Foundries and machine shops let robots take the flash and burrs off their parts. No two castings are alike, so a cutter held rigidly digs in at one place and misses the next. A rental firm wants an electric deburring spindle for the robot's wrist that floats sideways and leans on the edge with a set force.

Its units change cells every few weeks. New users teach paths badly and drive the cutter past its travel; the head must not jam, and must centre itself again afterwards. Units come back full of metal dust and oil mist, and the firm's own fitters check and repair them with hand tools.

The maker builds robot tooling. It has CNC machining, grinding, sheet metal work, printing and an assembly bench, with outside foundries, moulders, heat treaters, finishers and circuit board houses.

| Need | Target or limit |
|---|---|
| Volume | 300 a year |
| Spindle | 400 W from a 48 V drive, 40,000 rpm |
| Cutters | 6 mm shank, changed by hand |
| Float at the burr's tip | at least 7 mm, every way |
| Contact force, set by the robot's program | 30 N or less at the lightest, 75 N at the highest |
| Return to centre, at the tip | within ±0.5 mm |
| Spindle bearings, at top speed and 75 N | 3,000 hours |
| Robot flange | ISO 9409-1-31.5-4-M5, on a wrist 80 mm across |
| Burr's tip ahead of the flange face | at most 200 mm |
| Reach back beside the wrist, without plug | at most 65 mm |
| Body across, mount aside | at most 110 mm |
| Mass | at most 3.2 kg |
| Air in the cell, dry and filtered | one line set by program, 1 to 6.2 bar; one at 2 bar |

**Design reasoning**

**What the edge asks of the head**

The worst steady load is 75 N sideways at the burr's tip, from any direction. At 40,000 rpm, 400 W is 400 / 4,189 = 0.095 N m, or 32 N at the rim of a 6 mm burr. The float must yield under 30 N at its lightest setting and stay stiff against torque. Beyond that come the careless overrun and the dust.

**Rocking beats sliding**

The spindle could slide sideways on crossed guides, or rock about a point. Sliding keeps the burr's angle, but every part of the centring system then travels the full 7 mm. Stacked from the axis, that is 22 for the contact sleeve, 7 of travel, 5.4 of guide, 4.2 of piston head, 7 of stroke and 9 of wall: 109 mm across, before any clearance or the guides themselves. The limit is 110.

So the spindle rocks 4 degrees about a point 117 mm behind the tip. That gives 8 mm at the burr, yet only 37 x tan 4° = 2.6 mm where the centring force acts, 37 mm behind the pivot. The price is a burr that leans by up to 4 degrees.

**A pivot that holds the cutting torque**

A ball joint round a 40 mm barrel has a radius over 20 mm. The pivot carries 75 x 154 / 37 = 312 N, so at a friction of 0.15 the ball would drag 312 x 0.15 x 20 / 117 = 8 N at the burr. It would also need a key against the motor's torque. A gimbal on 8 mm pins drags 1.6 N along either of its axes, nearly 4 N between them, where the thrust faces rub too, and needs no key.

Each axis has two hardened pins in flanged phosphor bronze bushes. One bush takes 156 N; over the 4.9 mm that its hole backs, that is 156 / (8 x 4.9) = 4 MPa. The seat and outer ring are C45. The ring between them has walls of only 4.5 to 6 mm, so it is 42CrMo4; I estimate that it bears 900 N at the burr, still to be tested.

The flanges take sideways thrust. Seat and gimbal ring measure 51.9 and 61.9 mm across their flats, in windows of 54 and 64, which leaves 0.1 mm of end play with two 1 mm flanges. A seat 25 K warmer grows by 52 x 11.5e-6 x 25 = 0.015 mm.

With 1 mm flanges alone, an axis would bind if all four of its sizes fell near their limits together; if they fell the other way, the burr could miss its centre. So the bushes come in six flange thicknesses, 0.96 to 1.06 mm in steps of 0.02, each held to ±0.005 mm. The model has only the 1 mm one. Each window and its flats are measured, and a pair of bushes, alike or one step apart, is picked to leave 0.05 to 0.1 mm of end play. That range still serves when window and flats are each 0.05 mm out. A spare of the same thickness needs no facing.

**Sixteen pistons as one spring**

Coil springs can't take a new force from the robot's program. Air can. With four pistons the force would vary by 41% with direction, from 1.00 to 1.41 times one piston's thrust. With sixteen, the loaded half sums to between 5.03 and 5.13 times, a ripple of 2%.

A 10 mm piston gives 7.85 N at 1 bar. At the burr that is 7.85 x 5.03 x 37 / 117 = 12.5 N, and 77 N at 6.2 bar. Sixteen bores leave 2.4 mm of wall between neighbours at their floors. All open into one chamber, closed by two O-rings against the shell.

Lip seals touch only with thin edges, so they drag less than O-rings. The rods are hardened 420 stainless with domed ends, in bronze bushings, and press on a hardened 100Cr6 sleeve. Seals and domes together cost an estimated 4 N at the burr at 1 bar.

**One home, and two stops**

At centre every piston head rests on its bushing, so the pistons on one side never fight those opposite. What remains is play: 0.13 mm at the pivot and 0.02 mm at the sleeve give 0.13 x 154 / 37 + 0.02 x 117 / 37 = 0.60 mm at the tip, or ±0.30 along either gimbal axis.

A TPU ring stops the sleeve at about 4 degrees. Driven further, the barrel lies against the metal bore of the rear end ring at 5 degrees. The pistons have then used about 3.3 of their 3.5 mm, so none is wedged against the shell.

**A direct spindle in a 40 mm barrel**

A frameless motor drives the shaft directly: 0.095 N m rated, 0.13 N m peak, with no gears to wear. The collet is an ER11, whose 6 mm size is sold everywhere.

Two 12 x 28 x 8 angular contact bearings stand back to back near the nose, 12 mm apart. An 8 x 19 x 6 bearing at the rear slides under a spring, so the shaft can grow. I estimate 210 N on the first bearing at full load. With a 5 kN rating, (5,000 / 210)³ million turns at 2.4 million an hour is about 5,600 hours. Should the rear bearing share none of it, the pair's load centres put 75 x 88.7 / 25.4 = 262 N on the first, for 2,900 hours.

Brass sleeves at both ends of the rotor are the planes for balancing. The shaft is 16MnCr5, case hardened clear of its threads.

**Air in place of a nose seal**

The shaft's surface runs at 27 m/s in the nose, too fast for a rubbing lip. The 2 bar line cools the motor instead, and leaves through a 0.5 mm gap round the shaft. It passes the rear seat, a helical groove round the stator and flats beside the front bearings. The rotor's room is a closed dead end, so no air blows through a bearing. I estimate 120 l/min, which carries 2.4 W for each kelvin; 60 W of loss would warm it by 25 K. If a cell shuts this air off, the nose is open to dust; the buyer must be asked whether it can stay on throughout.

**Housing and arm**

A flange in line behind the tail would put the tip more than 228 mm ahead of it. An arm beside the body brings that to 175 mm, with the tail standing back beside the wrist. The flange centre is 81 mm from the axis, so an 80 mm wrist clears the 80 mm end ring by 1 mm. At its narrowest, through the flange bore, the 11 mm arm sees 75 x 175 / (22 x 11² / 6) = 30 MPa.

Housing, shell and plate are 6061-T6; the shell alone in steel would add 0.5 kg and break the mass limit. Six long M4 screws draw the three together. At 6.2 bar the shell's wall, less its screw holes, carries 0.62 x 40 / 4.5 = 5.5 MPa.

**Boots that hardly push**

Two nitrile bellows keep out chips and oil. The front vents have only a felt; whether it stops oil mist is to be tested. Their folds are about 1 mm thick in 40 Shore A, and still add an estimated 7 N at the stop. The rear neck swings 6 mm, so that cuff also has a tongue held in a groove.

**No wire across the pivot**

Motor and socket rock together. The phases draw about 10 A through 16 A socket contacts, a terminal board and a 15 A latching plug, with a separate pair for the winding's thermistor. The outside cable and hose need slack loops, and two M4 holes on the plate take their clips.

**Making 300 a year**

That volume doesn't repay casting tools, so the metal pieces, apart from the laser-cut nameplate, are turned and milled from tube, bar and plate. Faces that must agree are finished in one holding: the bearing seats inside and out, the gimbal ring's window and flats, the bush with its flange. Only the boots need moulds.

**Building and repairing it**

The front seat and the stator in its jacket go into the barrel. The balanced shaft follows through the nose, then the rear bearing and the wired cover. The gimbal slides over the tail and is bonded, with the contact sleeve behind it. The spindle drops into the front housing under a lock ring, and the piston section closes over it. End rings and boots follow, then the collet and burr.

A burr changes with two spanners, 11 and 15 mm. For worn bearings, the fitter rolls back the rear boot, draws the cover and the end cap, and undoes the rear nut. With the collet nut and nose cap off, the balanced shaft comes out through the nose as one unit. Apart from the collet nut's, these threads have medium locker, which a key still breaks. Worn pivot bushes can't be changed yet: their plain pins have no room to be driven inward, and need pull threads before release.

**Against the brief**

- Volume: not shown. Stock metal and two boot moulds suit 300 a year, but machine hours must be worked out.
- Spindle power, voltage and speed; 6 mm shanks: met by the bought motor's rating and the ER11 collet; the winding's heat at full load is to be tested.
- Float: met, 8 mm against 7.
- Lightest force: about 25 N at the stop, by estimate, without the outside cable and hose; their pull must be added, and all tested.
- Highest force: missed. The air gives 77 N before friction, which is enough as the burr is pushed out, but drag takes it below 75 N as the burr follows back. Before release the pistons must stand further behind the pivot, by as much as the drag measured at 6.2 bar asks. That needs a longer stroke and raises the lightest force, which has only 5 N to spare; whether both limits then hold is to be tested. The model still has the pistons 37 mm behind the pivot, with 3.5 mm of stroke.
- Return to centre: met, ±0.30 mm along either gimbal axis and 0.41 mm diagonally, as the picked bushes leave at most 0.1 mm of end play. If both end plays passed 0.13 mm, the diagonal would go over 0.5 mm.
- Bearing life: not shown. The rear bearing's share and the preload must be worked out, and the front pair spread if it falls under 3,000 hours; grease life at this speed is to be tested.
- Flange: met, four M5 holes on 31.5 mm. The 1 mm beside the wrist is tight. The rear boot's fold has 5.8 mm there and its neck swings 6, so it must shrink if a test shows contact.
- Tip ahead of flange: met, 175 mm against 200. Reach back: met, 54 mm when rocked, against 65.
- Body: met, 99 mm over nameplate and plug, against 110.
- Mass: met by estimate, 2.8 kg against 3.2.
- Air: met, both lines used as given.
- Overrun: the metal stop keeps the pistons from jamming. The arm would yield at about 690 N, before the gimbal's 900, so it must be thicker; how hard a crash the gimbal survives is to be tested.

design.py (build123d, millimetres) builds the pieces and their assembly, and ends with product, the parts list, where each made piece names the folder of its shop programs. Its other words: bodies: what moves as one, the first standing still; joins: how the copies of a body hold; joints: a tree, each at 0 in the pose drawn; holds_by: the pair that keeps a setting, or hand, or load; flexible: thin and springy; stops: copies that meet at the end of a range; followers: pushed along until they touch; cables: drawn only; order: each copy with the way it comes from, and how far; show: about six seconds of the product at work; stands: false if it is held, hung or bolted down; mounted: what a wall, door or bench holds; slings: cloth or cord fast to two bodies; part_of: the larger machine; yearly: how many are made in a year; spec: the ratings, loads, sizes and flows of such a product; drives: what moves each axis; tools: tool points with their payload. Part 1 of 2:

FILE: design.py
"""Radially floating deburring head: a 400 W spindle rocks in a gimbal and is centred by sixteen air pistons."""

import math
from collections import namedtuple

from build123d import *


class Round(float):
    """In a turned outline: this corner is rounded. A plain number there is a chamfer."""


class Dome(float):
    """In a turned outline: the point is reached along a sphere of this radius."""


Groove = namedtuple("Groove", "d start end")  # d: at its floor
Thread = namedtuple("Thread", "d pitch start end")
Holes = namedtuple("Holes", "radius count first")  # a bolt circle; first: the angle of its first hole
Tapped = namedtuple("Tapped", "d pitch depth drilled")
Flatted = namedtuple("Flatted", "d x y")  # a circle, cut flat so far from its centre along x and y
Bearing = namedtuple("Bearing", "bore outside width land")  # land: the inner ring's shoulder


def sin(angle):
    return math.sin(math.radians(angle))


def cos(angle):
    return math.cos(math.radians(angle))


def tan(angle):
    return math.tan(math.radians(angle))


def polar(radius, angle):
    return radius * cos(angle), radius * sin(angle)


def angles(circle):
    return [circle.first + 360 * k / circle.count for k in range(circle.count)]


def spots(circle):
    return [polar(circle.radius, a) for a in angles(circle)]


# ---- Stations along the head, from the burr's tip
NUT_Z, SHAFT_Z, NOSE_Z = 24.5, 31, 48.5
HOUSING_Z, SHELL_Z, PLATE_Z, BACK_Z, TAIL_Z = 99.5, 123, 164, 175, 213.5
PIVOT_Z, PISTON_Z = 117, 154
TILT = 4  # each way: 8 mm at the tip
BODY_D, BARREL_D, CHAMBER_D = 98, 40, 80
SLIP = 0.02  # play of ground seats
BOND = 0.04  # play of seats that retaining compound holds
PRESS = 0.025  # H7/s6 of bushes
PILOT = 0.06  # play of anodised spigots
EDGE, LEAD_IN = 0.3, 0.5
CLEAR = {2: 2.4, 3: 3.4, 4: 4.5, 5: 5.5}

# ---- Housing: front section, shell and rear plate, drawn together by six long screws
TIE_BOLTS = Holes(44.25, 6, 30)
TIE_TAP, TIE_HEAD_D, TIE_HEAD_DEPTH = Tapped(4, 0.7, 9, 12), 7.5, 4.5
DOWEL_D, DOWEL_L, DOWEL_DEPTH, DOWEL_TIGHT, DOWEL_FREE = 3, 8, 4.7, 2.99, 3.02
FRONT_DOWEL, REAR_DOWEL = (TIE_BOLTS.radius, 0), (-TIE_BOLTS.radius, 0)  # one at each face of the shell
BAND_L = SHELL_Z - HOUSING_Z
WAIST_D, WAIST_LAND = 97, 3.5
SPIGOT_L, SHOULDER_D, SHOULDER_L = 12, 60, 6.5
HOUSING_L = BAND_L + SPIGOT_L
PIVOT_D, PIVOT_HALF = 74, PIVOT_Z - HOUSING_Z - SHOULDER_L  # the gimbal's outer ring
PIVOT_DOWEL = (34.4, 0)  # clocks that ring on the shoulder
STACK_END = SHOULDER_L + 2 * PIVOT_HALF
LOCK_THREAD = Thread(76, 1, STACK_END, HOUSING_L)
LOCK_RELIEF = Groove(LOCK_THREAD.d + 0.4, STACK_END - 2, STACK_END)
HOUSING_OUT = [(BODY_D, 0, EDGE), (BODY_D, WAIST_LAND), (WAIST_D, WAIST_LAND + 0.5), (WAIST_D, BAND_L - WAIST_LAND - 0.5), (BODY_D, BAND_L - WAIST_LAND),
               (BODY_D, BAND_L, EDGE), (CHAMBER_D - PILOT, BAND_L), (CHAMBER_D - PILOT, HOUSING_L, LEAD_IN)]
HOUSING_IN = [(SHOULDER_D, 0, LEAD_IN), (SHOULDER_D, SHOULDER_L), (PIVOT_D, SHOULDER_L), (PIVOT_D, LOCK_RELIEF.start), (LOCK_THREAD.d, LOCK_RELIEF.start), (LOCK_THREAD.d, HOUSING_L, EDGE)]

SHELL_L = PLATE_Z - SHELL_Z
SHELL_OUT = [(BODY_D, 0, EDGE), (BODY_D, SHELL_L, EDGE)]
SHELL_IN = [(CHAMBER_D, 0, LEAD_IN), (CHAMBER_D, SHELL_L - 1.2), (CHAMBER_D + 0.9, SHELL_L)]  # a 20 degree lead-in for the rim seals
LABEL_L, LABEL_W, LABEL_T, LABEL_Z = 62, 12, 0.5, 142.5

PLATE_T = BACK_Z - PLATE_Z
ARM_W, ARM_REACH, ARM_ROOT, ARM_CORNER = 38, 97, 8, 1
FLOAT_D, RECESS_L = 53, 2  # room for the rocking barrel, and the seat of the cylinder ring
FLANGE_Y, FLANGE_BOLTS, FLANGE_PILOT, FLANGE_PILOT_L = 81, Holes(15.75, 4, 45), 20, 2.5
FLANGE_BORE, FLANGE_SHANK, FLANGE_SHANK_L = 16, 16.05, 9
FLANGE_DOWEL, FLANGE_DOWEL_L, FLANGE_DOWEL_PROUD, FLANGE_DOWEL_AT = 5, 10, 4, (0, FLANGE_Y - FLANGE_BOLTS.radius)
FLANGE_DOWEL_TIGHT, FLANGE_DOWEL_DEPTH = FLANGE_DOWEL - 0.01, FLANGE_DOWEL_L - FLANGE_DOWEL_PROUD + 0.7
CENTRING_OUT = [(FLANGE_SHANK, -FLANGE_SHANK_L, LEAD_IN), (FLANGE_SHANK, 0), (FLANGE_PILOT - 0.01, 0, 0.2), (FLANGE_PILOT - 0.01, FLANGE_PILOT_L, LEAD_IN)]
CENTRING_IN = [(12, -FLANGE_SHANK_L, EDGE), (12, FLANGE_PILOT_L, EDGE)]
CLIPS, CLIP_TAP = [polar(TIE_BOLTS.radius, a) for a in (60, 120)], Tapped(4, 0.7, 7, 8.5)  # for the clips that hold the slack loops of cable and hose
PORT_R, PORT_ANGLE, PORT_TAP = 43, -67.5, Tapped(5, 0.8, 4.7, 6.5)  # M5 port for the float air
CROSS_Z, CROSS_D, CROSS_TAP = 4.5, 2.5, Tapped(5, 0.8, 6.5, 7.8)
SPOT_D, SPOT_DEPTH, PLUG_L, PLUG_PROUD = 7.5, 0.3, 6, 0.7
FEED_R, FEED_D, FEED_L, FEED_CROSS_D = 36.3, 2, 13.2, 1.8
CROSS_L = BODY_D / 2 - FEED_R + 1.2
RING_SCREW_R, RING_SCREW_ANGLES = 33.5, (0, 112.5, 247.5)  # between cylinders, and uneven so that the ring fits one way
RING_SCREWS = [polar(RING_SCREW_R, a) for a in RING_SCREW_ANGLES]
RING_TAP, RING_HEAD_D, RING_HEAD_DEPTH = Tapped(3, 0.5, 7.2, 8.5), 6, 3.3

# ---- Orange end rings, whose spigots carry the boots
FRONT_RING_T, FRONT_CUFF_D, FRONT_CUFF_L, FRONT_WEB = 4, 83.6, 9.5, 2.5
FRONT_SCREWS = Holes(33.5, 8, 11.25)
VENTS, VENT_W, VENT_DEPTH = Holes(BODY_D / 2, 8, 33.75), 5, 1
RING_PILOT_L = 1.5
FELT_R, FELT_W, FELT_T, FELT_DEPTH = 43, 4, 2, 1.7  # crosses the vents and keeps dust from the pivot, squeezed 15%
FRONT_RING_OUT = [(FRONT_CUFF_D, -FRONT_RING_T - FRONT_CUFF_L, 0.8), (FRONT_CUFF_D, -FRONT_RING_T), (BODY_D, -FRONT_RING_T, Round(1)), (BODY_D, 0, 0.2),
                  (SHOULDER_D - PILOT, 0), (SHOULDER_D - PILOT, RING_PILOT_L, EDGE)]
FRONT_RING_IN = [(77, -FRONT_RING_T - FRONT_CUFF_L, LEAD_IN), (77, -FRONT_WEB), (54, -FRONT_WEB, EDGE), (54, RING_PILOT_L, EDGE)]
FRONT_BEAD = Groove(FRONT_CUFF_D - 1.6, -9.5, -7)
REAR_RING_D, REAR_RING_T, REAR_CUFF_D, REAR_CUFF_L = 80, 3.5, 70, 7.2
REAR_SCREWS = Holes(29.5, 6, 30)
SCALLOP_D = 10
REAR_RING_OUT = [(FLOAT_D - PILOT, -RING_PILOT_L, EDGE), (FLOAT_D - PILOT, 0), (REAR_RING_D, 0, 0.2), (REAR_RING_D, REAR_RING_T, EDGE),
                 (REAR_CUFF_D, REAR_RING_T), (REAR_CUFF_D, REAR_RING_T + REAR_CUFF_L, 0.8)]
# Its bore is the metal stop behind the buffer: it lies along the barrel at 5 degrees, before a piston can reach the shell
REAR_RING_IN = [(50, -RING_PILOT_L, 0.2), (50.9, REAR_RING_T, 0.2), (65.6, REAR_RING_T), (65.6, REAR_RING_T + REAR_CUFF_L, EDGE)]
REAR_BEAD = Groove(REAR_CUFF_D - 1.6, 5.5, 8)
TONGUE_W, TONGUE_L = 2, 2  # the rear cuff ends in a groove round its spigot, whose outer wall holds it down when the tail swings

# ---- Boots, from the cuff's end (z = 0) to the neck; a bead holds the cuff. Cuff and neck have their moulded bores, and are stretched 2.5 to 3% over spigot and barrel
# Their folds are 1 thick, in nitrile of 40 Shore A, so that they add little to the burr's force
GRIP, NECK_D, NECK_BORE = 2, 41.8, BARREL_D - 1
FRONT_BOOT_L, FRONT_BAND = 34.8, 31.8  # band: the O-ring that clamps the neck
FRONT_BOOT_OUT = [(87.5, 0, 0.2), (87.5, 10.8, Round(1.5)), (71.6, 14.1, Round(1.2)), (86.6, 23.1, Round(2.8)), (NECK_D, 29.5, Round(0.5)), (NECK_D, FRONT_BOOT_L, 0.2)]
FRONT_BOOT_IN = [(FRONT_CUFF_D - GRIP, 0, LEAD_IN), (FRONT_CUFF_D - GRIP, 3.2), (FRONT_BEAD.d - GRIP, 3.2, EDGE), (FRONT_BEAD.d - GRIP, 5.3, EDGE), (FRONT_CUFF_D - GRIP, 5.3), (FRONT_CUFF_D - GRIP, 10.9),
                 (68.2, 13.7, Round(2.2)), (83, 22.5, Round(1.8)), (NECK_BORE, 28.8, Round(1.5)), (NECK_BORE, FRONT_BOOT_L)]
REAR_BOOT_L, REAR_BAND = 30, 27.2
TONGUE_D = REAR_CUFF_D - GRIP + 2 * TONGUE_W  # as moulded: once stretched, it fills its groove
REAR_BOOT_OUT = [(TONGUE_D, -TONGUE_L, EDGE), (TONGUE_D, 0), (73.5, 0, 0.2), (73.5, 9.2, Round(1.5)),
                 (57.6, 11.7, Round(1.2)), (70.4, 20.1, Round(2.8)), (NECK_D, 24.8, Round(0.5)), (NECK_D, REAR_BOOT_L, 0.2)]
REAR_BOOT_IN = [(REAR_CUFF_D - GRIP, -TONGUE_L, LEAD_IN), (REAR_CUFF_D - GRIP, 2.2), (REAR_BEAD.d - GRIP, 2.2, EDGE), (REAR_BEAD.d - GRIP, 4.3, EDGE), (REAR_CUFF_D - GRIP, 4.3), (REAR_CUFF_D - GRIP, 9),
                (54.2, 11.1, Round(2.2)), (67, 19.6, Round(1.8)), (NECK_BORE, 24.2, Round(1.5)), (NECK_BORE, REAR_BOOT_L)]

# ---- Gimbal, about its centre: hardened pins in greased bronze bushes
PIN_D, PIN_L, PIN_TIGHT, PIN_SUNK = 8, 12, 7.98, 0.3
PIVOT_PLAY = 0.03  # of a pin in its bush
END_PLAY = 0.1  # across a pair of flanges in its window; each flange and each pair of flats is finished in one set-up
PIVOT_BUSH_D, PIVOT_BUSH_L, THRUST_D, THRUST_T = 10, 5.5, 13, 1
PIVOT_MOUTH_D = PIVOT_BUSH_D + 2 * EDGE  # a bush's hole is countersunk, so that the flange lies on its flat and not on the fillet under it
PIVOT_BUSH_OUT = [(PIVOT_BUSH_D + PRESS, -PIVOT_BUSH_L, EDGE), (PIVOT_BUSH_D + PRESS, 0), (THRUST_D, 0), (THRUST_D, THRUST_T, EDGE)]
PIVOT_BUSH_IN = [(PIN_D + PIVOT_PLAY, -PIVOT_BUSH_L), (PIN_D + PIVOT_PLAY, THRUST_T, EDGE)]  # sized again after pressing
LEAN_PINS, TILT_PINS = (90, 270), (0, 180)  # between seat and gimbal ring, and between gimbal ring and pivot ring
GIMBAL_WINDOW, PIVOT_WINDOW, WINDOW_CORNER = Flatted(56, 25, 27), Flatted(68, 32, PIVOT_D / 2), 5
SEAT = Flatted(54, 23.5, GIMBAL_WINDOW.y - THRUST_T - END_PLAY / 2)
GIMBAL = Flatted(65, PIVOT_WINDOW.x - THRUST_T - END_PLAY / 2, PIVOT_D / 2)
SEAT_HALF, GIMBAL_HALF, SEAT_NECK_D, SEAT_NECK_END = 8, 7.5, 46, 16
# The seat stands against a collar of the barrel, and a lip on the collar's flat clocks it. It is bonded in its neck only, which trails as it slides on, so no compound reaches a pin
STOP_D, STOP_L, STOP_FLAT, KEY_L, KEY_PLAY = 44, 3, 20.8, 2.5, 0.05
SEAT_BORE = BARREL_D - SLIP + BOND
SEAT_OUT = [(SEAT.d, -SEAT_HALF - KEY_L, EDGE), (SEAT.d, SEAT_HALF, EDGE), (SEAT_NECK_D, SEAT_HALF), (SEAT_NECK_D, SEAT_NECK_END, EDGE)]
SEAT_IN = [(SEAT_BORE + 2 * LEAD_IN, -SEAT_HALF - KEY_L), (SEAT_BORE + 2 * LEAD_IN, -SEAT_HALF), (SEAT_BORE, LEAD_IN - SEAT_HALF), (SEAT_BORE, SEAT_NECK_END, EDGE)]
GIMBAL_OUT = [(GIMBAL.d, -GIMBAL_HALF, LEAD_IN), (GIMBAL.d, GIMBAL_HALF, LEAD_IN)]
PIVOT_OUT = [(PIVOT_D - SLIP, -PIVOT_HALF, LEAD_IN), (PIVOT_D - SLIP, PIVOT_HALF, LEAD_IN)]
LOCK_L, LOCK_BORE, LOCK_SLOTS, LOCK_SLOT_W, LOCK_SLOT_DEPTH = 6, 66, Holes(35.5, 4, 0), 5, 2
LOCK_OUT = [(LOCK_THREAD.d, 0, 0.7), (LOCK_THREAD.d, LOCK_L, 0.7)]
LOCK_IN = [(LOCK_BORE, 0, EDGE), (LOCK_BORE, LOCK_L, EDGE)]

# ---- Cylinder ring and pistons: 13 N at the burr for each bar; cylinders, rods and sleeve have a film of PTFE grease
CYLINDERS, CYLINDER_D, CYLINDER_FLOOR = Holes(CHAMBER_D / 2, 16, 11.25), 10, 31.2
CYLINDER_Z, RING_L, HOME_R = 10, 22, 32  # home: where a piston's head rests on its bushing
RING_Z = PISTON_Z - CYLINDER_Z
BUFFER_D, BUFFER_BORE, BUFFER_L = 58, 50.8, 4
RING_OUT = [(CHAMBER_D - PILOT, 0, LEAD_IN), (CHAMBER_D - PILOT, RING_L, LEAD_IN)]
RING_IN = [(FLOAT_D, 0, LEAD_IN), (FLOAT_D, RING_L - BUFFER_L), (BUFFER_D + 0.2, RING_L - BUFFER_L), (BUFFER_D + 0.2, RING_L, EDGE)]
RIM_SEALS = [Groove(77.6, z - 1, z + 1) for z in (CYLINDER_Z - 7.5, CYLINDER_Z + 7.5)]  # O-rings 77 x 1.5, squeezed 20%
MANIFOLD = Groove(78, CYLINDER_Z - 2, CYLINDER_Z + 2)
MOUTH_R, MOUTH_ANGLE = 38, 20  # a cylinder's lead-in starts below the manifold, so that a seal never meets that edge
FEED_SEAL_D, FEED_SEAL_DEPTH = 5, 0.75  # O-ring 3 x 1
BREATHERS, BREATHER_D, BREATHER_DEPTH = Holes(31.7, CYLINDERS.count, CYLINDERS.first), 1.2, 5.4
ROD_D, BUSH_D, BUSH_FIT, BUSH_L, BUSH_HEAD_D = 4, 6, 6 + PRESS, 5.4, 8  # the air presses a bushing onto its head


def on_floor(d):
    """Where the cylinder's 118 degree floor has that diameter, from the bushing's face; the bushing's head seats on it."""
    return CYLINDER_FLOOR - (CYLINDER_D - d) / 2 / tan(59) - HOME_R


BUSH_OUT = [(BUSH_FIT, -BUSH_L, EDGE), (BUSH_FIT, on_floor(BUSH_FIT)), (BUSH_HEAD_D, on_floor(BUSH_HEAD_D)), (BUSH_HEAD_D, 0, 0.2)]
BUSH_IN = [(ROD_D, -BUSH_L), (ROD_D, 0, LEAD_IN)]
SLEEVE_D = 44  # ground to the pistons' circle as measured, which takes the play out of the home position
ROD_L, HEAD_L, DOME_R, STROKE = HOME_R - SLEEVE_D / 2, 4.2, 10, 3.5
ROD_FIT, HEAD_D = ROD_D - 0.05, CYLINDER_D - 0.15
DOME_L = DOME_R - math.sqrt(DOME_R**2 - ROD_FIT**2 / 4)
PISTON_OUT = [(0, 0), (ROD_FIT, DOME_L, Dome(DOME_R)), (ROD_FIT, ROD_L, Round(0.5)), (HEAD_D, ROD_L, 0.2), (HEAD_D, ROD_L + HEAD_L, EDGE)]
# Groove for a pneumatic lip seal 10 x 7 x 2.1: only its thin lips touch, and it drags under 1 N at 1 bar, against 7.9 N of air
LIP_SEAL_L, PISTON_GROOVE_W = 2.1, 2.4
PISTON_SEAL = Groove(7, ROD_L + (HEAD_L - PISTON_GROOVE_W) / 2, ROD_L + (HEAD_L + PISTON_GROOVE_W) / 2)
SLEEVE_Z, SLEEVE_L, SKIRT_L = PIVOT_Z + SEAT_NECK_END, 36, 14
SLEEVE_OUT = [(43, 0, EDGE), (43, SKIRT_L - 1), (SLEEVE_D - SLIP, SKIRT_L), (SLEEVE_D - SLIP, SLEEVE_L - 2), (42.5, SLEEVE_L)]
SLEEVE_IN = [(BARREL_D + SLIP, 0, EDGE), (BARREL_D + SLIP, SLEEVE_L, EDGE)]

# ---- Spindle: barrel and what stands in it
NOSE_FLANGE, TAIL_FLANGE, BARREL_BORE = 2.5, 5.5, 34
BARREL_Z = NOSE_Z + NOSE_FLANGE
BARREL_L = TAIL_Z - TAIL_FLANGE - BARREL_Z
BARREL_THREAD, BARREL_RELIEF = Thread(36, 1, 0, 7), Groove(36.4, 7, 10)
STOP_END = PIVOT_Z - SEAT_HALF - BARREL_Z
BARREL_OUT = [(BARREL_D - SLIP, 0, 0.2), (BARREL_D - SLIP, STOP_END - STOP_L), (STOP_D, STOP_END - STOP_L, EDGE), (STOP_D, STOP_END, EDGE), (BARREL_D - SLIP, STOP_END), (BARREL_D - SLIP, BARREL_L, EDGE)]
TAIL_BORE, TAIL_STEP_Z, TAIL_RAMP = 34.6, 200.9, 0.8  # the cover's seal passes the screws' holes in a wider bore, and meets its own over a 20 degree ramp
BARREL_IN = [(BARREL_THREAD.d, 0, 0.2), (BARREL_THREAD.d, BARREL_RELIEF.end), (BARREL_BORE, BARREL_RELIEF.end), (BARREL_BORE, TAIL_STEP_Z - BARREL_Z),
             (TAIL_BORE, TAIL_STEP_Z + TAIL_RAMP - BARREL_Z), (TAIL_BORE, BARREL_L, EDGE)]
TAIL_TURN = 30  # the tail's fitting stands so far round from the nameplate
TAIL_SCREW_R, TAIL_SCREW_ANGLES, TAIL_SCREW_Z, TAIL_TAP = 19.7, (35, 145, 215, 315), 203.5, Tapped(3, 0.5, 6.4, 7.2)  # uneven, so that the cover fits one way
SUNK_D = 6.72  # ISO 10642 M3
FRONT_BEARING, REAR_BEARING = Bearing(12, 28, 8, 17.2), Bearing(8, 19, 6, 11.9)
BEARING_Z, SPACER_L = 62, 12
PAIR_END = BEARING_Z + 2 * FRONT_BEARING.width + SPACER_L
# The cooling air passes the rear seat's ducts, the jacket's helical groove, which meters it to 120 l/min at 2 bar, and the front seat's flats, and leaves by the nose gap.
# The room of rotor and bearings is shut against it by the end cap, the stator's seal and the jacket's bonded spigot: a dead end, so no air blows through a bearing.
AIRWAY_W, AIRWAY_LEAD, RUN_OUT = 6, 9, 6.5
JACKET_Z, JACKET_L, JACKET_D, JACKET_NECK, JACKET_BORE = 94, 72, BARREL_BORE - BOND, 30.4, 26.8
JACKET_AIRWAY_D = JACKET_NECK + 0.4
SEAT_SHOULDER, SEAT_STEP_L, CAP_L = JACKET_Z - NOSE_Z, 3, BEARING_Z - NOSE_Z
FRONT_SEAT_L = SEAT_SHOULDER + SEAT_STEP_L
SEAT_RELIEF = Groove(34.4, NOSE_FLANGE, NOSE_FLANGE + 2)
SEAT_THREAD = Thread(BARREL_THREAD.d, BARREL_THREAD.pitch, SEAT_RELIEF.end, NOSE_FLANGE + BARREL_THREAD.end)
SEAT_FLATS = Holes(15.7, 4, 0)
CAP_THREAD, CAP_NECK = Thread(30, 1, 0, 6), 26.4
CAP_RELIEF, CAP_CORE = Groove(CAP_THREAD.d + 0.4, CAP_THREAD.end, CAP_THREAD.end + 2), CAP_THREAD.d - CAP_THREAD.pitch
OUTER_LAND = 23.5  # shoulders that bear on the front outer rings
FRONT_SEAT_OUT = [(BARREL_D - SLIP, 0, Round(1)), (BARREL_D - SLIP, NOSE_FLANGE), (SEAT_THREAD.d, NOSE_FLANGE), (SEAT_THREAD.d, SEAT_THREAD.end, 0.6), (BARREL_BORE - SLIP, SEAT_THREAD.end),
                  (BARREL_BORE - SLIP, SEAT_SHOULDER - SEAT_STEP_L, LEAD_IN), (JACKET_NECK, SEAT_SHOULDER - SEAT_STEP_L), (JACKET_NECK, SEAT_SHOULDER),
                  (JACKET_BORE - BOND, SEAT_SHOULDER), (JACKET_BORE - BOND, FRONT_SEAT_L, EDGE)]
FRONT_SEAT_IN = [(CAP_THREAD.d, 0, 0.2), (CAP_THREAD.d, CAP_RELIEF.end), (CAP_CORE, CAP_RELIEF.end), (CAP_CORE, CAP_L - 0.2), (FRONT_BEARING.outside, CAP_L + EDGE),
                 (FRONT_BEARING.outside, PAIR_END - NOSE_Z), (OUTER_LAND, PAIR_END - NOSE_Z), (OUTER_LAND, FRONT_SEAT_L, EDGE)]
CAP_HOLES, PURGE_D, SEAT_PURGE_Z, CAP_PURGE_Z = Holes(CAP_NECK / 2, 6, 30), 3.5, 11.5, 10
SEAT_PINS, SEAT_PIN_DEPTH, CAP_PINS, CAP_PIN_DEPTH, PIN_HOLE_D = Holes(17.4, 4, 0), 1.7, Holes(11, 2, 0), 2.5, 2  # for a pin spanner
NOSE_D, NOSE_GAP, CAP_FLOOR = 13, 0.5, 5
CAP_OUT = [(CAP_THREAD.d, 0, 0.6), (CAP_THREAD.d, CAP_THREAD.end, 0.6), (CAP_NECK, CAP_THREAD.end), (CAP_NECK, CAP_L, 0.2)]
CAP_IN = [(NOSE_D + 2 * NOSE_GAP, 0, EDGE), (NOSE_D + 2 * NOSE_GAP, CAP_FLOOR), (OUTER_LAND, CAP_FLOOR), (OUTER_LAND, CAP_L, 0.2)]
STATOR_D, STATOR_BORE, STACK_Z, STACK_L, END_TURNS = 28, 15.8, 104, 52, 5
STATOR_END = STACK_Z + STACK_L + END_TURNS
ROTOR_D, ROTOR_BORE, ROTOR_Z, ROTOR_L, ROTOR_SLEEVE_L = 15, 10, 106, 48, 6
JACKET_OUT = [(JACKET_NECK, 0), (JACKET_NECK, RUN_OUT), (JACKET_D, RUN_OUT, LEAD_IN), (JACKET_D, JACKET_L - RUN_OUT, LEAD_IN), (JACKET_NECK, JACKET_L - RUN_OUT), (JACKET_NECK, JACKET_L)]
JACKET_IN = [(JACKET_BORE, 0, EDGE), (JACKET_BORE, STACK_Z - JACKET_Z), (STATOR_D + BOND, STACK_Z - JACKET_Z), (STATOR_D + BOND, JACKET_L, EDGE)]
REAR_SEAT_Z, REAR_SEAT_L, LIP_L, LIP_BORE, SPRING_L = JACKET_Z + JACKET_L, 13, 3.4, 15, 1.6
REAR_BEARING_Z = REAR_SEAT_Z + LIP_L + SPRING_L
GUARD_D, GUARD_BORE, GUARD_L = 23, 20, 6  # a collar and its end cap keep the leads off the turning nut, and the air out of the bearing
GUARD_END = REAR_SEAT_L + GUARD_L
STATOR_RING, STATOR_GLAND = (17, 2), 1.55  # the seat's nose squeezes this O-ring 22% on the potted end turns
GLAND_D, GLAND_PILOT, GLAND_FACE, GLAND_TIP = 21.4, 17.2, STATOR_END + STATOR_GLAND - REAR_SEAT_Z, STATOR_END + 0.4 - REAR_SEAT_Z
REAR_SEAT_OUT = [(GLAND_PILOT, GLAND_TIP, 0.2), (GLAND_PILOT, GLAND_FACE), (GLAND_D, GLAND_FACE, 0.2), (GLAND_D, 0), (BARREL_BORE - SLIP, 0, LEAD_IN), (BARREL_BORE - SLIP, REAR_SEAT_L, EDGE),
                 (GUARD_D, REAR_SEAT_L), (GUARD_D, GUARD_END, EDGE)]
REAR_SEAT_IN = [(LIP_BORE, GLAND_TIP, 0.2), (LIP_BORE, LIP_L), (REAR_BEARING.outside, LIP_L), (REAR_BEARING.outside, REAR_SEAT_L),  # H5: the outer ring slides under its spring
                (GUARD_BORE, REAR_SEAT_L), (GUARD_BORE, GUARD_END, LEAD_IN)]
DUCTS, DUCT_W, DUCT_FLOOR = Holes(13.2, 3, 270), 6.5, 12  # for the leads and the cooling air
COVER_Z, COVER_D = 198, BARREL_D - 0.2  # the floating seat and the contact sleeve pass over its flange
COVER_L, COVER_STEP = TAIL_Z - COVER_Z, TAIL_STEP_Z + 0.2 - COVER_Z
COVER_OUT = [(BARREL_BORE - PILOT, 0, LEAD_IN), (BARREL_BORE - PILOT, COVER_STEP), (TAIL_BORE - PILOT, COVER_STEP + TAIL_RAMP), (TAIL_BORE - PILOT, COVER_L - TAIL_FLANGE),
             (COVER_D, COVER_L - TAIL_FLANGE), (COVER_D, COVER_L, LEAD_IN)]
COVER_SEAL = Groove(32.4, 1.2, 2.6)  # O-ring 32 x 1, squeezed 20%, between the cooling air and the screws' holes
INLET_AT, INLET_TAP = (0, -12.5), Tapped(6, 1, 6, COVER_L)  # M6 port for the cooling air
# The socket stands in a hole with a flat, and a nut holds it; its pins 1 to 6 are U, V, W and earth, for 16 A, and the thermistor's pair
SOCKET_AT, SOCKET_D, SOCKET_L, SOCKET_NUT_FLATS, SOCKET_NUT_L = (0, 6), 15, 14, 14, 2.5
SOCKET_THREAD, COUPLING = Thread(12, 0.75, -COVER_L - SOCKET_NUT_L - 0.3, 3 - COVER_L), Thread(SOCKET_D, 1, 8.3, SOCKET_L)
SOCKET_FLAT, PANEL_D, PANEL_FLAT, PANEL_CORNER = 5.3, SOCKET_THREAD.d + 0.2, 5.35, 2.6
SOCKET_PINS = [(polar(3.5, 330 - 60 * k), d) for k, d in enumerate((1.5, 1.5, 1.5, 1.5, 1, 1))]
# The board stands clear of the cover, so that fingers reach both plugs
BOARD_D, BOARD_T, STAND_OFF, BOARD_SCREWS, BOARD_TAP = 31, 1.6, 4, [(-11, 0), (11, 0)], Tapped(2, 0.4, 5.2, 6.5)
BOARD_Z = COVER_Z - STAND_OFF
HEADER_AT, HEADER_TURN, HEADER_PITCH, HEADER_SIZE, MOTOR_PLUG_L = (0, -2.2), -90, 3.5, (6, 11.4, 5.2), 4
LATCH_W, LATCH_T, LATCH_X, BARB = 3, 0.7, 0.5, 0.5
SENSOR_R, SENSOR_ANGLE, SENSOR_SIZE, SENSOR_MATED = 12.5, 150, (4, 2.9, 4.25), 6.3

# ---- Shaft, from its nose. Collet seat ISO 15488 ER11: 11 at the mouth, 8 degrees a side, nut thread M13 x 0.75
ER_MOUTH, ER_ANGLE, ER_THROAT, ER_DEPTH, NOSE_THREAD = 11, 8, 7.5, 16, Thread(NOSE_D, 0.75, 0, 6.3)
NOSE_UNDERCUT = Groove(11.9, NOSE_THREAD.end, NOSE_THREAD.end + 2)
ER_L = (ER_MOUTH - ER_THROAT) / 2 / tan(ER_ANGLE)
FLATS, FLATS_START, FLATS_END, FLATS_ANGLE = 11, 10, 17, -18
COLLAR_D, COLLAR_START, COLLAR_END = 15.6, 25, BEARING_Z - SHAFT_Z
FRONT_THREAD = Thread(FRONT_BEARING.bore, 1, PAIR_END - SHAFT_Z + 1, PAIR_END - SHAFT_Z + 7)
FRONT_UNDERCUT = Groove(10.6, FRONT_THREAD.start - 2, FRONT_THREAD.start)
REAR_NUT_Z = REAR_BEARING_Z + REAR_BEARING.width
SHAFT_L = REAR_NUT_Z - SHAFT_Z + 6
REAR_THREAD = Thread(REAR_BEARING.bore, 0.75, SHAFT_L - 5, SHAFT_L)
REAR_UNDERCUT = Groove(6.9, REAR_THREAD.start - 1.5, REAR_THREAD.start)
ROTOR_SEAT_D, ROTOR_STOP_D, ROTOR_START, JOURNAL_START = ROTOR_BORE - BOND, 10.8, ROTOR_Z - ROTOR_SLEEVE_L - SHAFT_Z, REAR_BEARING_Z - SHAFT_Z
SHAFT_OUT = [(NOSE_D, 0, LEAD_IN), (NOSE_D, COLLAR_START), (COLLAR_D, COLLAR_START, EDGE), (COLLAR_D, COLLAR_END), (FRONT_BEARING.bore, COLLAR_END), (FRONT_BEARING.bore, FRONT_THREAD.end - 0.6),
             (ROTOR_STOP_D, FRONT_THREAD.end), (ROTOR_STOP_D, ROTOR_START), (ROTOR_SEAT_D, ROTOR_START), (ROTOR_SEAT_D, JOURNAL_START),
             (REAR_BEARING.bore, JOURNAL_START), (REAR_BEARING.bore, SHAFT_L, LEAD_IN)]
SHAFT_IN = [(ER_MOUTH, 0), (ER_THROAT, ER_L), (ER_THROAT, ER_DEPTH), (0, ER_DEPTH + ER_THROAT / 2 / tan(70)), (0, SHAFT_L)]


def tube(outside, bore, length):
    """The outlines of a plain ring with broken edges."""
    return [(outside, 0, 0.2), (outside, length, 0.2)], [(bore, 0, EDGE), (bore, length, EDGE)]


INNER_SPACER = tube(COLLAR_D, FRONT_BEARING.bore + 0.05, SPACER_L)
OUTER_SPACER = tube(FRONT_BEARING.outside - 0.05, OUTER_LAND, SPACER_L)
# One at each end of the rotor and bonded with it: the two planes in which the finished shaft is balanced, to G1
ROTOR_SLEEVE = [[(d, z, 0.2) for z in (0, ROTOR_SLEEVE_L)] for d in (14.4, ROTOR_BORE)]
FRONT_NUT_L, FRONT_NUT_FLATS = 7, Holes(16 / 2, 2, 0)
REAR_NUT_L, REAR_NUT_FLATS = 6, Holes(10 / 2, 6, 0)  # a 10 mm socket reaches it down the barrel
FRONT_NUT = [(COLLAR_D, 0), (COLLAR_D, 0.6), (18, 0.6, EDGE), (18, FRONT_NUT_L, EDGE)], [(FRONT_THREAD.d, 0, 0.2), (FRONT_THREAD.d, FRONT_NUT_L, 0.2)]
REAR_NUT = [(11.8, 0, 0.2), (11.8, REAR_NUT_L, EDGE)], [(REAR_THREAD.d, 0, 0.2), (REAR_THREAD.d, REAR_NUT_L, 0.2)]
NUT_D, NUT_L, NUT_FLATS, NUT_FLATS_L = 17, 12, 15, 6.5
BURR_D, BURR_L, FLUTE_L, FLUTES, FLUTE_TWIST = 6, 45, 15, 6, 120


# ---- Sketches that the pieces share
def chain(points, inside=False):
    """A turned outline (diameter, z) with its corners worked in, from face to face: (radius, z, the centre of the arc that ends here)."""
    corners = [Vector(p[0] / 2, p[1]) for p in points]
    face = Vector(9 if inside else -9, 0)
    around, nodes = [corners[0] + face, *corners, corners[-1] + face], []
    for before, at, after, point in zip(around, around[1:], around[2:], points):
        how = point[2] if len(point) > 2 else 0
        a, b = (before - at).normalized(), (after - at).normalized()
        if isinstance(how, Dome):
            rise = math.sqrt(how**2 - at.X**2)
            centre = min((at.Y - rise, at.Y + rise), key=lambda z: abs(math.hypot(before.X, before.Y - z) - how))
            nodes.append((at, Vector(0, centre)))
        elif isinstance(how, Round):
            half = a.get_angle(b) / 2
            nodes += [(at + a * how / tan(half), None), (at + b * how / tan(half), at + (a + b).normalized() * how / sin(half))]
        else:
            nodes += [(at + a * how, None), (at + b * how, None)] if how else [(at, None)]
    return [(p.X, p.Y, c and (c.X, c.Y)) for p, c in nodes]


def section(outside, inside=None):
    """The half section between two turned outlines, to revolve about z."""
    sides = chain(outside), chain(inside or [(0, outside[0][1]), (0, outside[-1][1])], inside=True)
    edges = []
    for nodes in sides:
        for (r0, z0, _), (r1, z1, centre) in zip(nodes, nodes[1:]):
            a, b = Vector(r0, 0, z0), Vector(r1, 0, z1)
            if centre:
                c = Vector(centre[0], 0, centre[1])
                edges.append(Edge.make_three_point_arc(a, c + (a + b - c * 2).normalized() * (a - c).length, b))
            elif (a - b).length > 1e-6:
                edges.append(Edge.make_line(a, b))
    for end in (0, -1):
        a, b = (Vector(nodes[end][0], 0, nodes[end][1]) for nodes in sides)
        if (a - b).length > 1e-6:
            edges.append(Edge.make_line(a, b))
    return Face(Wire.combine(edges)[0])


def channel(groove, to):
    """The section of a groove, from its floor out (or in) to the diameter given."""
    return section(*([(d, groove.start), (d, groove.end)] for d in (max(groove.d, to), min(groove.d, to))))


def drilled(d, depth, place, point=118):
    """A drilled hole that goes in from a place, against that place's z."""
    with BuildPart(mode=Mode.PRIVATE) as hole:
        revolve(section([(0, -depth - d / 2 / tan(point / 2)), (d, -depth), (d, 1)] if point < 180 else [(d, -depth), (d, 1)]), Axis.Z)
    return place * hole.part


def tapped(tap, place):
    """A blind tapped hole: its thread plain at the major diameter, and the tap drill's hole beyond it."""
    return [drilled(tap.d - tap.pitch, tap.drilled, place), drilled(tap.d, tap.depth, place, 180)]


def above(at, z):
    return Pos(*at, z)


def below(at, z):
    return Pos(*at, z) * Rot(180, 0, 0)


def radial(radius, angle, z):
    """A place whose z points away from the head's axis."""
    return Rot(0, 0, angle) * Pos(radius, 0, z) * Rot(0, 90, 0)


def airway(floor_d, start, end):
    """The turns of the cooling groove that crosses the land from start to end."""
    with BuildPart(mode=Mode.PRIVATE) as turn:
        sweep(channel(Groove(floor_d, 0, AIRWAY_W), BARREL_BORE + 1), Edge.make_helix(AIRWAY_LEAD, AIRWAY_LEAD, floor_d / 2), is_frenet=True)
    land = Solid.make_cylinder(BARREL_D / 2, end - start + 0.4, Plane.XY.offset(start - 0.2))
    return [land & (Pos(0, 0, start - AIRWAY_W + k * AIRWAY_LEAD - 0.3) * turn.part) for k in range(math.ceil((end - start + AIRWAY_W) / AIRWAY_LEAD))]


def flatted(size, corner=0):
    """A circle with flats; as a milled window, with round corners."""
    with BuildSketch(mode=Mode.PRIVATE) as shape:
        Circle(size.d / 2)
        Rectangle(2 * size.x, 2 * size.y, mode=Mode.INTERSECT)
        if corner:
            fillet([v for edge in shape.edges().filter_by(GeomType.LINE) for v in edge.vertices()], corner)
    return shape.sketch


def cross_hole(d, angle):
    """In line through both walls of a ring of the gimbal."""
    return drilled(d, PIVOT_D, radial(PIVOT_D / 2, angle, 0), 180)


def bush_hole(flat, angle):
    """In line through both flats of the seat or the gimbal ring, and countersunk at each."""
    return radial(0, angle, 0) * turned([(PIVOT_MOUTH_D, -flat), (PIVOT_BUSH_D, EDGE - flat), (PIVOT_BUSH_D, flat - EDGE), (PIVOT_MOUTH_D, flat)])


def panel_hole():
    """The hole for the socket's shank, with its flat toward the air port."""
    with BuildSketch(mode=Mode.PRIVATE) as hole:
        Circle(PANEL_D / 2)
        with Locations((0, -PANEL_FLAT)):
            Rectangle(PANEL_D, PANEL_D, align=(Align.CENTER, Align.MAX), mode=Mode.SUBTRACT)
        fillet(hole.vertices().group_by(Axis.Y)[0], PANEL_CORNER)
    return Pos(*SOCKET_AT) * hole.sketch


def turned(outside, inside=None):
    with BuildPart(mode=Mode.PRIVATE) as piece:
        revolve(section(outside, inside), Axis.Z)
    return piece.part


# ---- Housing
def make_front_housing():
    with BuildPart() as housing:
        revolve(section(HOUSING_OUT, HOUSING_IN), Axis.Z)
        revolve(channel(LOCK_RELIEF, PIVOT_D), Axis.Z, mode=Mode.SUBTRACT)
        for at in spots(TIE_BOLTS):
            add(tapped(TIE_TAP, above(at, BAND_L)), mode=Mode.SUBTRACT)
        add([drilled(DOWEL_TIGHT, DOWEL_DEPTH, place) for place in (above(FRONT_DOWEL, BAND_L), above(PIVOT_DOWEL, SHOULDER_L))], mode=Mode.SUBTRACT)
        with Locations(*spots(FRONT_SCREWS)):
            Hole(4 / 2, SHOULDER_L + 1)
    return housing.part


def make_middle_shell():
    with BuildPart() as shell:
        revolve(section(SHELL_OUT, SHELL_IN), Axis.Z)
        with Locations(*spots(TIE_BOLTS)):
            Hole(CLEAR[4] / 2)
        add([drilled(DOWEL_FREE, DOWEL_DEPTH, place) for place in (below(FRONT_DOWEL, 0), above(REAR_DOWEL, SHELL_L))], mode=Mode.SUBTRACT)
    return shell.part


def plate_outline():
    with BuildSketch(mode=Mode.PRIVATE) as outline:
        Circle(BODY_D / 2)
        Rectangle(ARM_W, ARM_REACH, align=(Align.CENTER, Align.MIN))
        fillet([v for v in outline.vertices() if 0 < v.Y < BODY_D / 2], ARM_ROOT)
        fillet(outline.vertices().group_by(Axis.Y)[-1], ARM_CORNER)
    return outline.sketch


def make_rear_plate():
    with BuildPart() as plate:
        extrude(plate_outline(), PLATE_T)
        Hole(FLOAT_D / 2)
        Hole(CHAMBER_D / 2, RECESS_L)
        with Locations((0, FLANGE_Y)):
            Hole(FLANGE_BORE / 2)
        faces = plate.faces().filter_by(Plane.XY).sort_by(Axis.Z)
        chamfer(faces[0].edges(), EDGE)
        chamfer(plate.faces().sort_by(Axis.Z)[-1].edges(), LEAD_IN)
        with Locations((0, FLANGE_Y, PLATE_T)):
            with Locations(*spots(FLANGE_BOLTS)):
                Hole(CLEAR[5] / 2)
        add(drilled(FLANGE_DOWEL_TIGHT, FLANGE_DOWEL_DEPTH, above(FLANGE_DOWEL_AT, PLATE_T)), mode=Mode.SUBTRACT)
        for at in CLIPS:
            add(tapped(CLIP_TAP, above(at, PLATE_T)), mode=Mode.SUBTRACT)
        with Locations((0, 0, PLATE_T)):
            with Locations(*spots(TIE_BOLTS)):
                CounterBoreHole(CLEAR[4] / 2, TIE_HEAD_D / 2, TIE_HEAD_DEPTH)
            with Locations(*RING_SCREWS):
                CounterBoreHole(CLEAR[3] / 2, RING_HEAD_D / 2, RING_HEAD_DEPTH)
            with Locations(*spots(REAR_SCREWS)):
                Hole(3 / 2)
        add(drilled(DOWEL_TIGHT, DOWEL_DEPTH, below(REAR_DOWEL, 0)), mode=Mode.SUBTRACT)
        # The float air goes down the port, inward along the plugged cross hole, and forward into the cylinder ring
        cross = radial(BODY_D / 2, PORT_ANGLE, CROSS_Z)
        add(tapped(PORT_TAP, above(polar(PORT_R, PORT_ANGLE), PLATE_T)), mode=Mode.SUBTRACT)
        add([drilled(SPOT_D, SPOT_DEPTH, cross, 180), *tapped(CROSS_TAP, cross), drilled(CROSS_D, CROSS_L, cross)], mode=Mode.SUBTRACT)
        add(drilled(FEED_D, CROSS_Z, below(polar(FEED_R, PORT_ANGLE), 0)), mode=Mode.SUBTRACT)
    return plate.part


def make_centring_ring():
    with BuildPart() as ring:
        revolve(section(CENTRING_OUT, CENTRING_IN), Axis.Z)
    return ring.part


def make_front_ring():
    with BuildPart() as ring:
        revolve(section(FRONT_RING_OUT, FRONT_RING_IN), Axis.Z)
        revolve(channel(FRONT_BEAD, BODY_D), Axis.Z, mode=Mode.SUBTRACT)
        with Locations(*spots(FRONT_SCREWS)):
            Hole(CLEAR[4] / 2)
        with BuildSketch(Plane.XY.offset(-VENT_DEPTH)):
            with PolarLocations(VENTS.radius, VENTS.count, VENTS.first):
                Rectangle(VENTS.radius, VENT_W)
        extrude(amount=VENT_DEPTH + RING_PILOT_L, mode=Mode.SUBTRACT)
        revolve(channel(Groove(2 * FELT_R - FELT_W, -FELT_DEPTH, 1), 2 * FELT_R + FELT_W), Axis.Z, mode=Mode.SUBTRACT)
    return ring.part


def make_rear_ring():
    with BuildPart() as ring:
        revolve(section(REAR_RING_OUT, REAR_RING_IN), Axis.Z)
        revolve(channel(REAR_BEAD, REAR_RING_D), Axis.Z, mode=Mode.SUBTRACT)
        revolve(channel(Groove(REAR_CUFF_D, REAR_RING_T - TONGUE_L, REAR_RING_T), REAR_CUFF_D + 2 * TONGUE_W), Axis.Z, mode=Mode.SUBTRACT)
        with Locations(*spots(REAR_SCREWS)):
            Hole(CLEAR[3] / 2)
        with Locations(polar(PORT_R, PORT_ANGLE)):
            Hole(SCALLOP_D / 2)
    return ring.part


def make_front_boot():
    with BuildPart() as boot:
        revolve(section(FRONT_BOOT_OUT, FRONT_BOOT_IN), Axis.Z)
    return boot.part


def make_rear_boot():
    with BuildPart() as boot:
        revolve(section(REAR_BOOT_OUT, REAR_BOOT_IN), Axis.Z)
    return boot.part


def make_nameplate():
    """Rolled about the y axis, with the middle of its glued face at the origin and its printed face toward -z."""
    radius, straight, end = BODY_D / 2, (LABEL_L - LABEL_W) / 2, LABEL_W / 2

    def seen(x, y):
        return (radius + LABEL_T / 2) * math.sin(x / (radius + LABEL_T / 2)), y

    with BuildPart() as plate:
        with BuildSketch():
            with BuildLine():
                for side in (1, -1):
                    Spline([seen(side * (straight + end * cos(a)), side * end * sin(a)) for a in range(-90, 91, 15)], tangents=[(side, 0), (-side, 0)])
                    Line(seen(side * straight, side * end), seen(-side * straight, side * end))
            make_face()
        extrude(amount=radius / 2, both=True)
        with BuildSketch(Plane.XZ):
            with Locations((0, radius)):
                Circle(radius + LABEL_T)
                Circle(radius, mode=Mode.SUBTRACT)
        extrude(amount=LABEL_W, both=True, mode=Mode.INTERSECT)
    return plate.part


# ---- Gimbal
def make_floating_seat():
    with BuildPart() as seat:
        revolve(section(SEAT_OUT, SEAT_IN), Axis.Z)
        Box(2 * SEAT.x, 2 * SEAT.y, SEAT.d, mode=Mode.INTERSECT)
        with BuildSketch(Plane.XY.offset(-SEAT_HALF)):
            with Locations((-STOP_FLAT - KEY_PLAY, 0)):
                Rectangle(SEAT.d, SEAT.d, align=(Align.MIN, Align.CENTER))
        extrude(amount=-KEY_L, mode=Mode.SUBTRACT)
        add(bush_hole(SEAT.y, LEAN_PINS[0]), mode=Mode.SUBTRACT)
    return seat.part


def make_gimbal_ring():
    with BuildPart() as ring:
        revolve(section(GIMBAL_OUT), Axis.Z)
        Box(2 * GIMBAL.x, 2 * GIMBAL.y, GIMBAL.d, mode=Mode.INTERSECT)
        extrude(flatted(GIMBAL_WINDOW, WINDOW_CORNER), GIMBAL_HALF, both=True, mode=Mode.SUBTRACT)
        add([cross_hole(PIN_TIGHT, LEAN_PINS[0]), bush_hole(GIMBAL.x, TILT_PINS[0])], mode=Mode.SUBTRACT)
    return ring.part


def make_pivot_ring():
    with BuildPart() as ring:
        revolve(section(PIVOT_OUT), Axis.Z)
        extrude(flatted(PIVOT_WINDOW, WINDOW_CORNER), PIVOT_HALF, both=True, mode=Mode.SUBTRACT)
        add([cross_hole(PIN_TIGHT, TILT_PINS[0]), drilled(DOWEL_FREE, DOWEL_DEPTH, below(PIVOT_DOWEL, -PIVOT_HALF))], mode=Mode.SUBTRACT)
    return ring.part


def make_pivot_bush():
    with BuildPart() as bush:
        revolve(section(PIVOT_BUSH_OUT, PIVOT_BUSH_IN), Axis.Z)
    return bush.part


def make_lock_ring():
    with BuildPart() as ring:
        revolve(section(LOCK_OUT, LOCK_IN), Axis.Z)
        with BuildSketch(Plane.XY.offset(LOCK_L)):
            with PolarLocations(LOCK_SLOTS.radius, LOCK_SLOTS.count, LOCK_SLOTS.first):
                Rectangle(2 * LOCK_SLOT_W, LOCK_SLOT_W)
        extrude(amount=-LOCK_SLOT_DEPTH, mode=Mode.SUBTRACT)
    return ring.part

# ---- Air spring
def make_cylinder_ring():
    with BuildPart() as ring:
        revolve(section(RING_OUT, RING_IN), Axis.Z)
        for groove in (*RIM_SEALS, MANIFOLD):
            revolve(channel(groove, BODY_D), Axis.Z, mode=Mode.SUBTRACT)
        cylinder = turned([(BUSH_D, SLEEVE_D / 2), (BUSH_D, HOME_R + on_floor(BUSH_D)), (CYLINDER_D, CYLINDER_FLOOR),
                           (CYLINDER_D, MOUTH_R), (CYLINDER_D + 2 * tan(MOUTH_ANGLE) * (CYLINDERS.radius - MOUTH_R), CYLINDERS.radius)])
        with Locations(*[radial(0, a, CYLINDER_Z) for a in angles(CYLINDERS)]):
            add(cylinder, mode=Mode.SUBTRACT)
        add([drilled(BREATHER_D, BREATHER_DEPTH, below(at, 0)) for at in spots(BREATHERS)], mode=Mode.SUBTRACT)
        for at in RING_SCREWS:
            add(tapped(RING_TAP, above(at, RING_L)), mode=Mode.SUBTRACT)
        feed = above(polar(FEED_R, PORT_ANGLE), RING_L)
        add([drilled(FEED_D, FEED_L, feed), drilled(FEED_SEAL_D, FEED_SEAL_DEPTH, feed, 180)], mode=Mode.SUBTRACT)
        add(drilled(FEED_CROSS_D, CYLINDERS.radius - FEED_R, radial(CYLINDERS.radius, PORT_ANGLE, CYLINDER_Z)), mode=Mode.SUBTRACT)
    return ring.part


def make_bushing():
    with BuildPart() as bushing:
        revolve(section(BUSH_OUT, BUSH_IN), Axis.Z)
    return bushing.part


def make_piston():
    with BuildPart() as piston:
        revolve(section(PISTON_OUT), Axis.Z)
        revolve(channel(PISTON_SEAL, CYLINDER_D), Axis.Z, mode=Mode.SUBTRACT)
    return piston.part


def make_contact_sleeve():
    with BuildPart() as sleeve:
        revolve(section(SLEEVE_OUT, SLEEVE_IN), Axis.Z)
    return sleeve.part


def make_buffer():
    with BuildPart() as buffer:
        with BuildSketch():
            Circle(BUFFER_D / 2)
            Circle(BUFFER_BORE / 2, mode=Mode.SUBTRACT)
        extrude(amount=BUFFER_L)
    return buffer.part


# ---- Spindle
def make_barrel():
    with BuildPart() as barrel:
        revolve(section(BARREL_OUT, BARREL_IN), Axis.Z)
        revolve(channel(BARREL_RELIEF, BARREL_BORE), Axis.Z, mode=Mode.SUBTRACT)
        with Locations((-STOP_FLAT, 0, STOP_END)):
            Box(STOP_D, STOP_D, 2 * STOP_L, align=(Align.MAX, Align.CENTER, Align.CENTER), mode=Mode.SUBTRACT)
        with Locations(*[radial(TAIL_SCREW_R + 1, a + TAIL_TURN, TAIL_SCREW_Z - BARREL_Z) for a in TAIL_SCREW_ANGLES]):
            CounterSinkHole(CLEAR[3] / 2, SUNK_D / 2 + 1, 6, 90)
    return barrel.part


def make_front_seat():
    with BuildPart() as seat:
        revolve(section(FRONT_SEAT_OUT, FRONT_SEAT_IN), Axis.Z)
        for groove, to in ((SEAT_RELIEF, BARREL_D), (CAP_RELIEF, FRONT_BEARING.outside)):
            revolve(channel(groove, to), Axis.Z, mode=Mode.SUBTRACT)
        with BuildSketch(Plane.XY.offset(SEAT_THREAD.end)):
            with PolarLocations(SEAT_FLATS.radius, SEAT_FLATS.count, SEAT_FLATS.first):
                Rectangle(SEAT_FLATS.radius, 2 * SEAT_FLATS.radius, align=(Align.MIN, Align.CENTER))
        extrude(amount=FRONT_SEAT_L, mode=Mode.SUBTRACT)
        add([drilled(PURGE_D, 3, radial(SEAT_FLATS.radius, a, SEAT_PURGE_Z)) for a in angles(SEAT_FLATS)], mode=Mode.SUBTRACT)
        add([drilled(PIN_HOLE_D, SEAT_PIN_DEPTH, below(at, 0), 180) for at in spots(SEAT_PINS)], mode=Mode.SUBTRACT)
    return seat.part


def make_nose_cap():
    with BuildPart() as cap:
        revolve(section(CAP_OUT, CAP_IN), Axis.Z)
        add([drilled(PURGE_D, 3, radial(CAP_HOLES.radius, a, CAP_PURGE_Z)) for a in angles(CAP_HOLES)], mode=Mode.SUBTRACT)
        add([drilled(PIN_HOLE_D, CAP_PIN_DEPTH, below(at, 0)) for at in spots(CAP_PINS)], mode=Mode.SUBTRACT)
    return cap.part


def make_cooling_jacket():
    with BuildPart() as jacket:
        revolve(section(JACKET_OUT, JACKET_IN), Axis.Z)
        for turn in airway(JACKET_AIRWAY_D, RUN_OUT, JACKET_L - RUN_OUT):
            add(turn, mode=Mode.SUBTRACT)
    return jacket.part


def make_rear_seat():
    with BuildPart() as seat:
        revolve(section(REAR_SEAT_OUT, REAR_SEAT_IN), Axis.Z)
        with BuildSketch():
            with PolarLocations(DUCT_FLOOR + DUCT_W, DUCTS.count, DUCTS.first):
                RectangleRounded(2 * DUCT_W, DUCT_W, 2.6)
        extrude(amount=REAR_SEAT_L, mode=Mode.SUBTRACT)
    return seat.part


def make_rear_cover():
    with BuildPart() as cover:
        revolve(section(COVER_OUT), Axis.Z)
        revolve(channel(COVER_SEAL, BARREL_D), Axis.Z, mode=Mode.SUBTRACT)
        extrude(panel_hole(), COVER_L, mode=Mode.SUBTRACT)
        add(tapped(INLET_TAP, above(INLET_AT, COVER_L)), mode=Mode.SUBTRACT)
        for at in BOARD_SCREWS:
            add(tapped(BOARD_TAP, below(at, 0)), mode=Mode.SUBTRACT)
        for a in TAIL_SCREW_ANGLES:
            add(tapped(TAIL_TAP, radial(TAIL_BORE / 2, a, TAIL_SCREW_Z - COVER_Z)), mode=Mode.SUBTRACT)
    return cover.part


def make_shaft():
    with BuildPart() as shaft:
        revolve(section(SHAFT_OUT, SHAFT_IN), Axis.Z)
        for groove in (NOSE_UNDERCUT, FRONT_UNDERCUT, REAR_UNDERCUT):
            revolve(channel(groove, COLLAR_D), Axis.Z, mode=Mode.SUBTRACT)
        with BuildSketch(Plane.XY.offset(FLATS_START)):
            with GridLocations(FLATS + NOSE_D, 0, 2, 1):
                Rectangle(NOSE_D, NOSE_D)
        extrude(amount=FLATS_END - FLATS_START, mode=Mode.SUBTRACT)
    return shaft.part


def make_inner_spacer():
    return turned(*INNER_SPACER)


def make_outer_spacer():
    return turned(*OUTER_SPACER)


def make_rotor_sleeve():
    return turned(*ROTOR_SLEEVE)


def shaft_nut(outlines, flats, length):
    with BuildPart() as nut:
        revolve(section(*outlines), Axis.Z)
        with BuildSketch(Plane.XY.offset(length)):
            with PolarLocations(flats.radius, flats.count, flats.first):
                Rectangle(flats.radius, 2 * flats.radius, align=(Align.MIN, Align.CENTER))
        extrude(amount=-length / 2, mode=Mode.SUBTRACT)
    return nut.part


def make_front_nut():
    return shaft_nut(FRONT_NUT, FRONT_NUT_FLATS, FRONT_NUT_L)


def make_rear_nut():
    return shaft_nut(REAR_NUT, REAR_NUT_FLATS, REAR_NUT_L)


# The board is fitted turned over about y, so the socket's pins are mirrored in x on it
SOCKET_PADS = [((-SOCKET_AT[0] - x, SOCKET_AT[1] + y), d + 0.3) for (x, y), d in SOCKET_PINS]
HEADER_PADS = [((HEADER_AT[0] + k * HEADER_PITCH, HEADER_AT[1]), 1.8) for k in (-1, 0, 1)]
BOARD_HOLE = 2.2


def make_terminal_board():
    with BuildPart() as board:
        with BuildSketch():
            Circle(BOARD_D / 2)
            for at, d in (*SOCKET_PADS, *HEADER_PADS, *((at, BOARD_HOLE) for at in BOARD_SCREWS)):
                with Locations(at):
                    Circle(d / 2, mode=Mode.SUBTRACT)
        extrude(amount=BOARD_T)
    return board.part


# ---- Bought pieces
def make_screw(d, length, outline, key, depth):
    """A socket screw: outline is its head, from the face that bears."""
    with BuildPart() as screw:
        revolve(section([(d, -length, 0.12 * d), *outline]), Axis.Z)
        with BuildSketch(Plane.XY.offset(outline[-1][1])):
            RegularPolygon(key / 2, 6, major_radius=False)
        extrude(amount=-depth, mode=Mode.SUBTRACT)
    return screw.part


def make_cap_screw(d, length):
    head, key = {2: (3.8, 1.5), 3: (5.5, 2.5), 4: (7, 3)}[d]
    return make_screw(d, length, [(d, 0), (head, 0), (head, d, 0.1 * d)], key, 0.55 * d)


def make_button_screw(d, length):
    head = 1.9 * d
    return make_screw(d, length, [(d, 0), (head, 0), (head, 0.08 * d), (0.8 * d, 0.55 * d, Dome(1.15 * d))], {3: 2, 4: 2.5}[d], 0.33 * d)


def make_sunk_screw():
    return make_screw(3, 8, [(3, (3 - SUNK_D) / 2), (SUNK_D, 0)], 2, 1.3)


def make_set_screw(length):
    return make_screw(5, length, [(5, 0, 0.2)], 2.5, 1.9)


def make_dowel(d, length):
    return turned([(d, 0, 0.1 * d), (d, length, 0.1 * d)])


def make_o_ring(bore, cord):
    with BuildPart() as ring:
        Torus((bore + cord) / 2, cord / 2)
    return ring.part


def make_lip_seal():
    """From its heel; the lips are drawn free, 0.2 into the bore and the groove's floor."""
    half = (CYLINDER_D - PISTON_SEAL.d) / 4
    side = [(half - 0.15, 0), (half - 0.15, 0.7), (half + 0.2, LIP_SEAL_L - 0.2), (half - 0.15, LIP_SEAL_L), (0.15, 0.9)]
    with BuildPart() as seal:
        with BuildSketch(Plane.XZ):
            with Locations((CYLINDER_D / 2 - half, 0)):
                Polygon(*side, *((-x, z) for x, z in side[::-1]), align=None)
        revolve(axis=Axis.Z)
    return seal.part


def make_felt():
    return turned(*([(d, 0), (d, FELT_T)] for d in (2 * FELT_R + FELT_W, 2 * FELT_R - FELT_W)))


def make_bearing(size):
    """The inner ring, and the outer ring with its balls and seals."""
    half, seal = size.width / 2, size.outside - (size.land - size.bore)

    def race(d):
        return [(d, half - 1.2), (d - 1.2, half - 0.5), (d - 1.2, half + 0.5), (d, half + 1.2)]

    inner = turned([(size.land, 0), *race(size.land), (size.land, size.width)], [(size.bore, 0, EDGE), (size.bore, size.width, EDGE)])
    lip = size.land + 2 * SLIP
    outer = turned([(size.outside, 0, EDGE), (size.outside, size.width, EDGE)], [(seal, 0), (seal, EDGE), (lip, EDGE), *race(lip), (lip, size.width - EDGE), (seal, size.width - EDGE), (seal, size.width)])
    return inner, outer
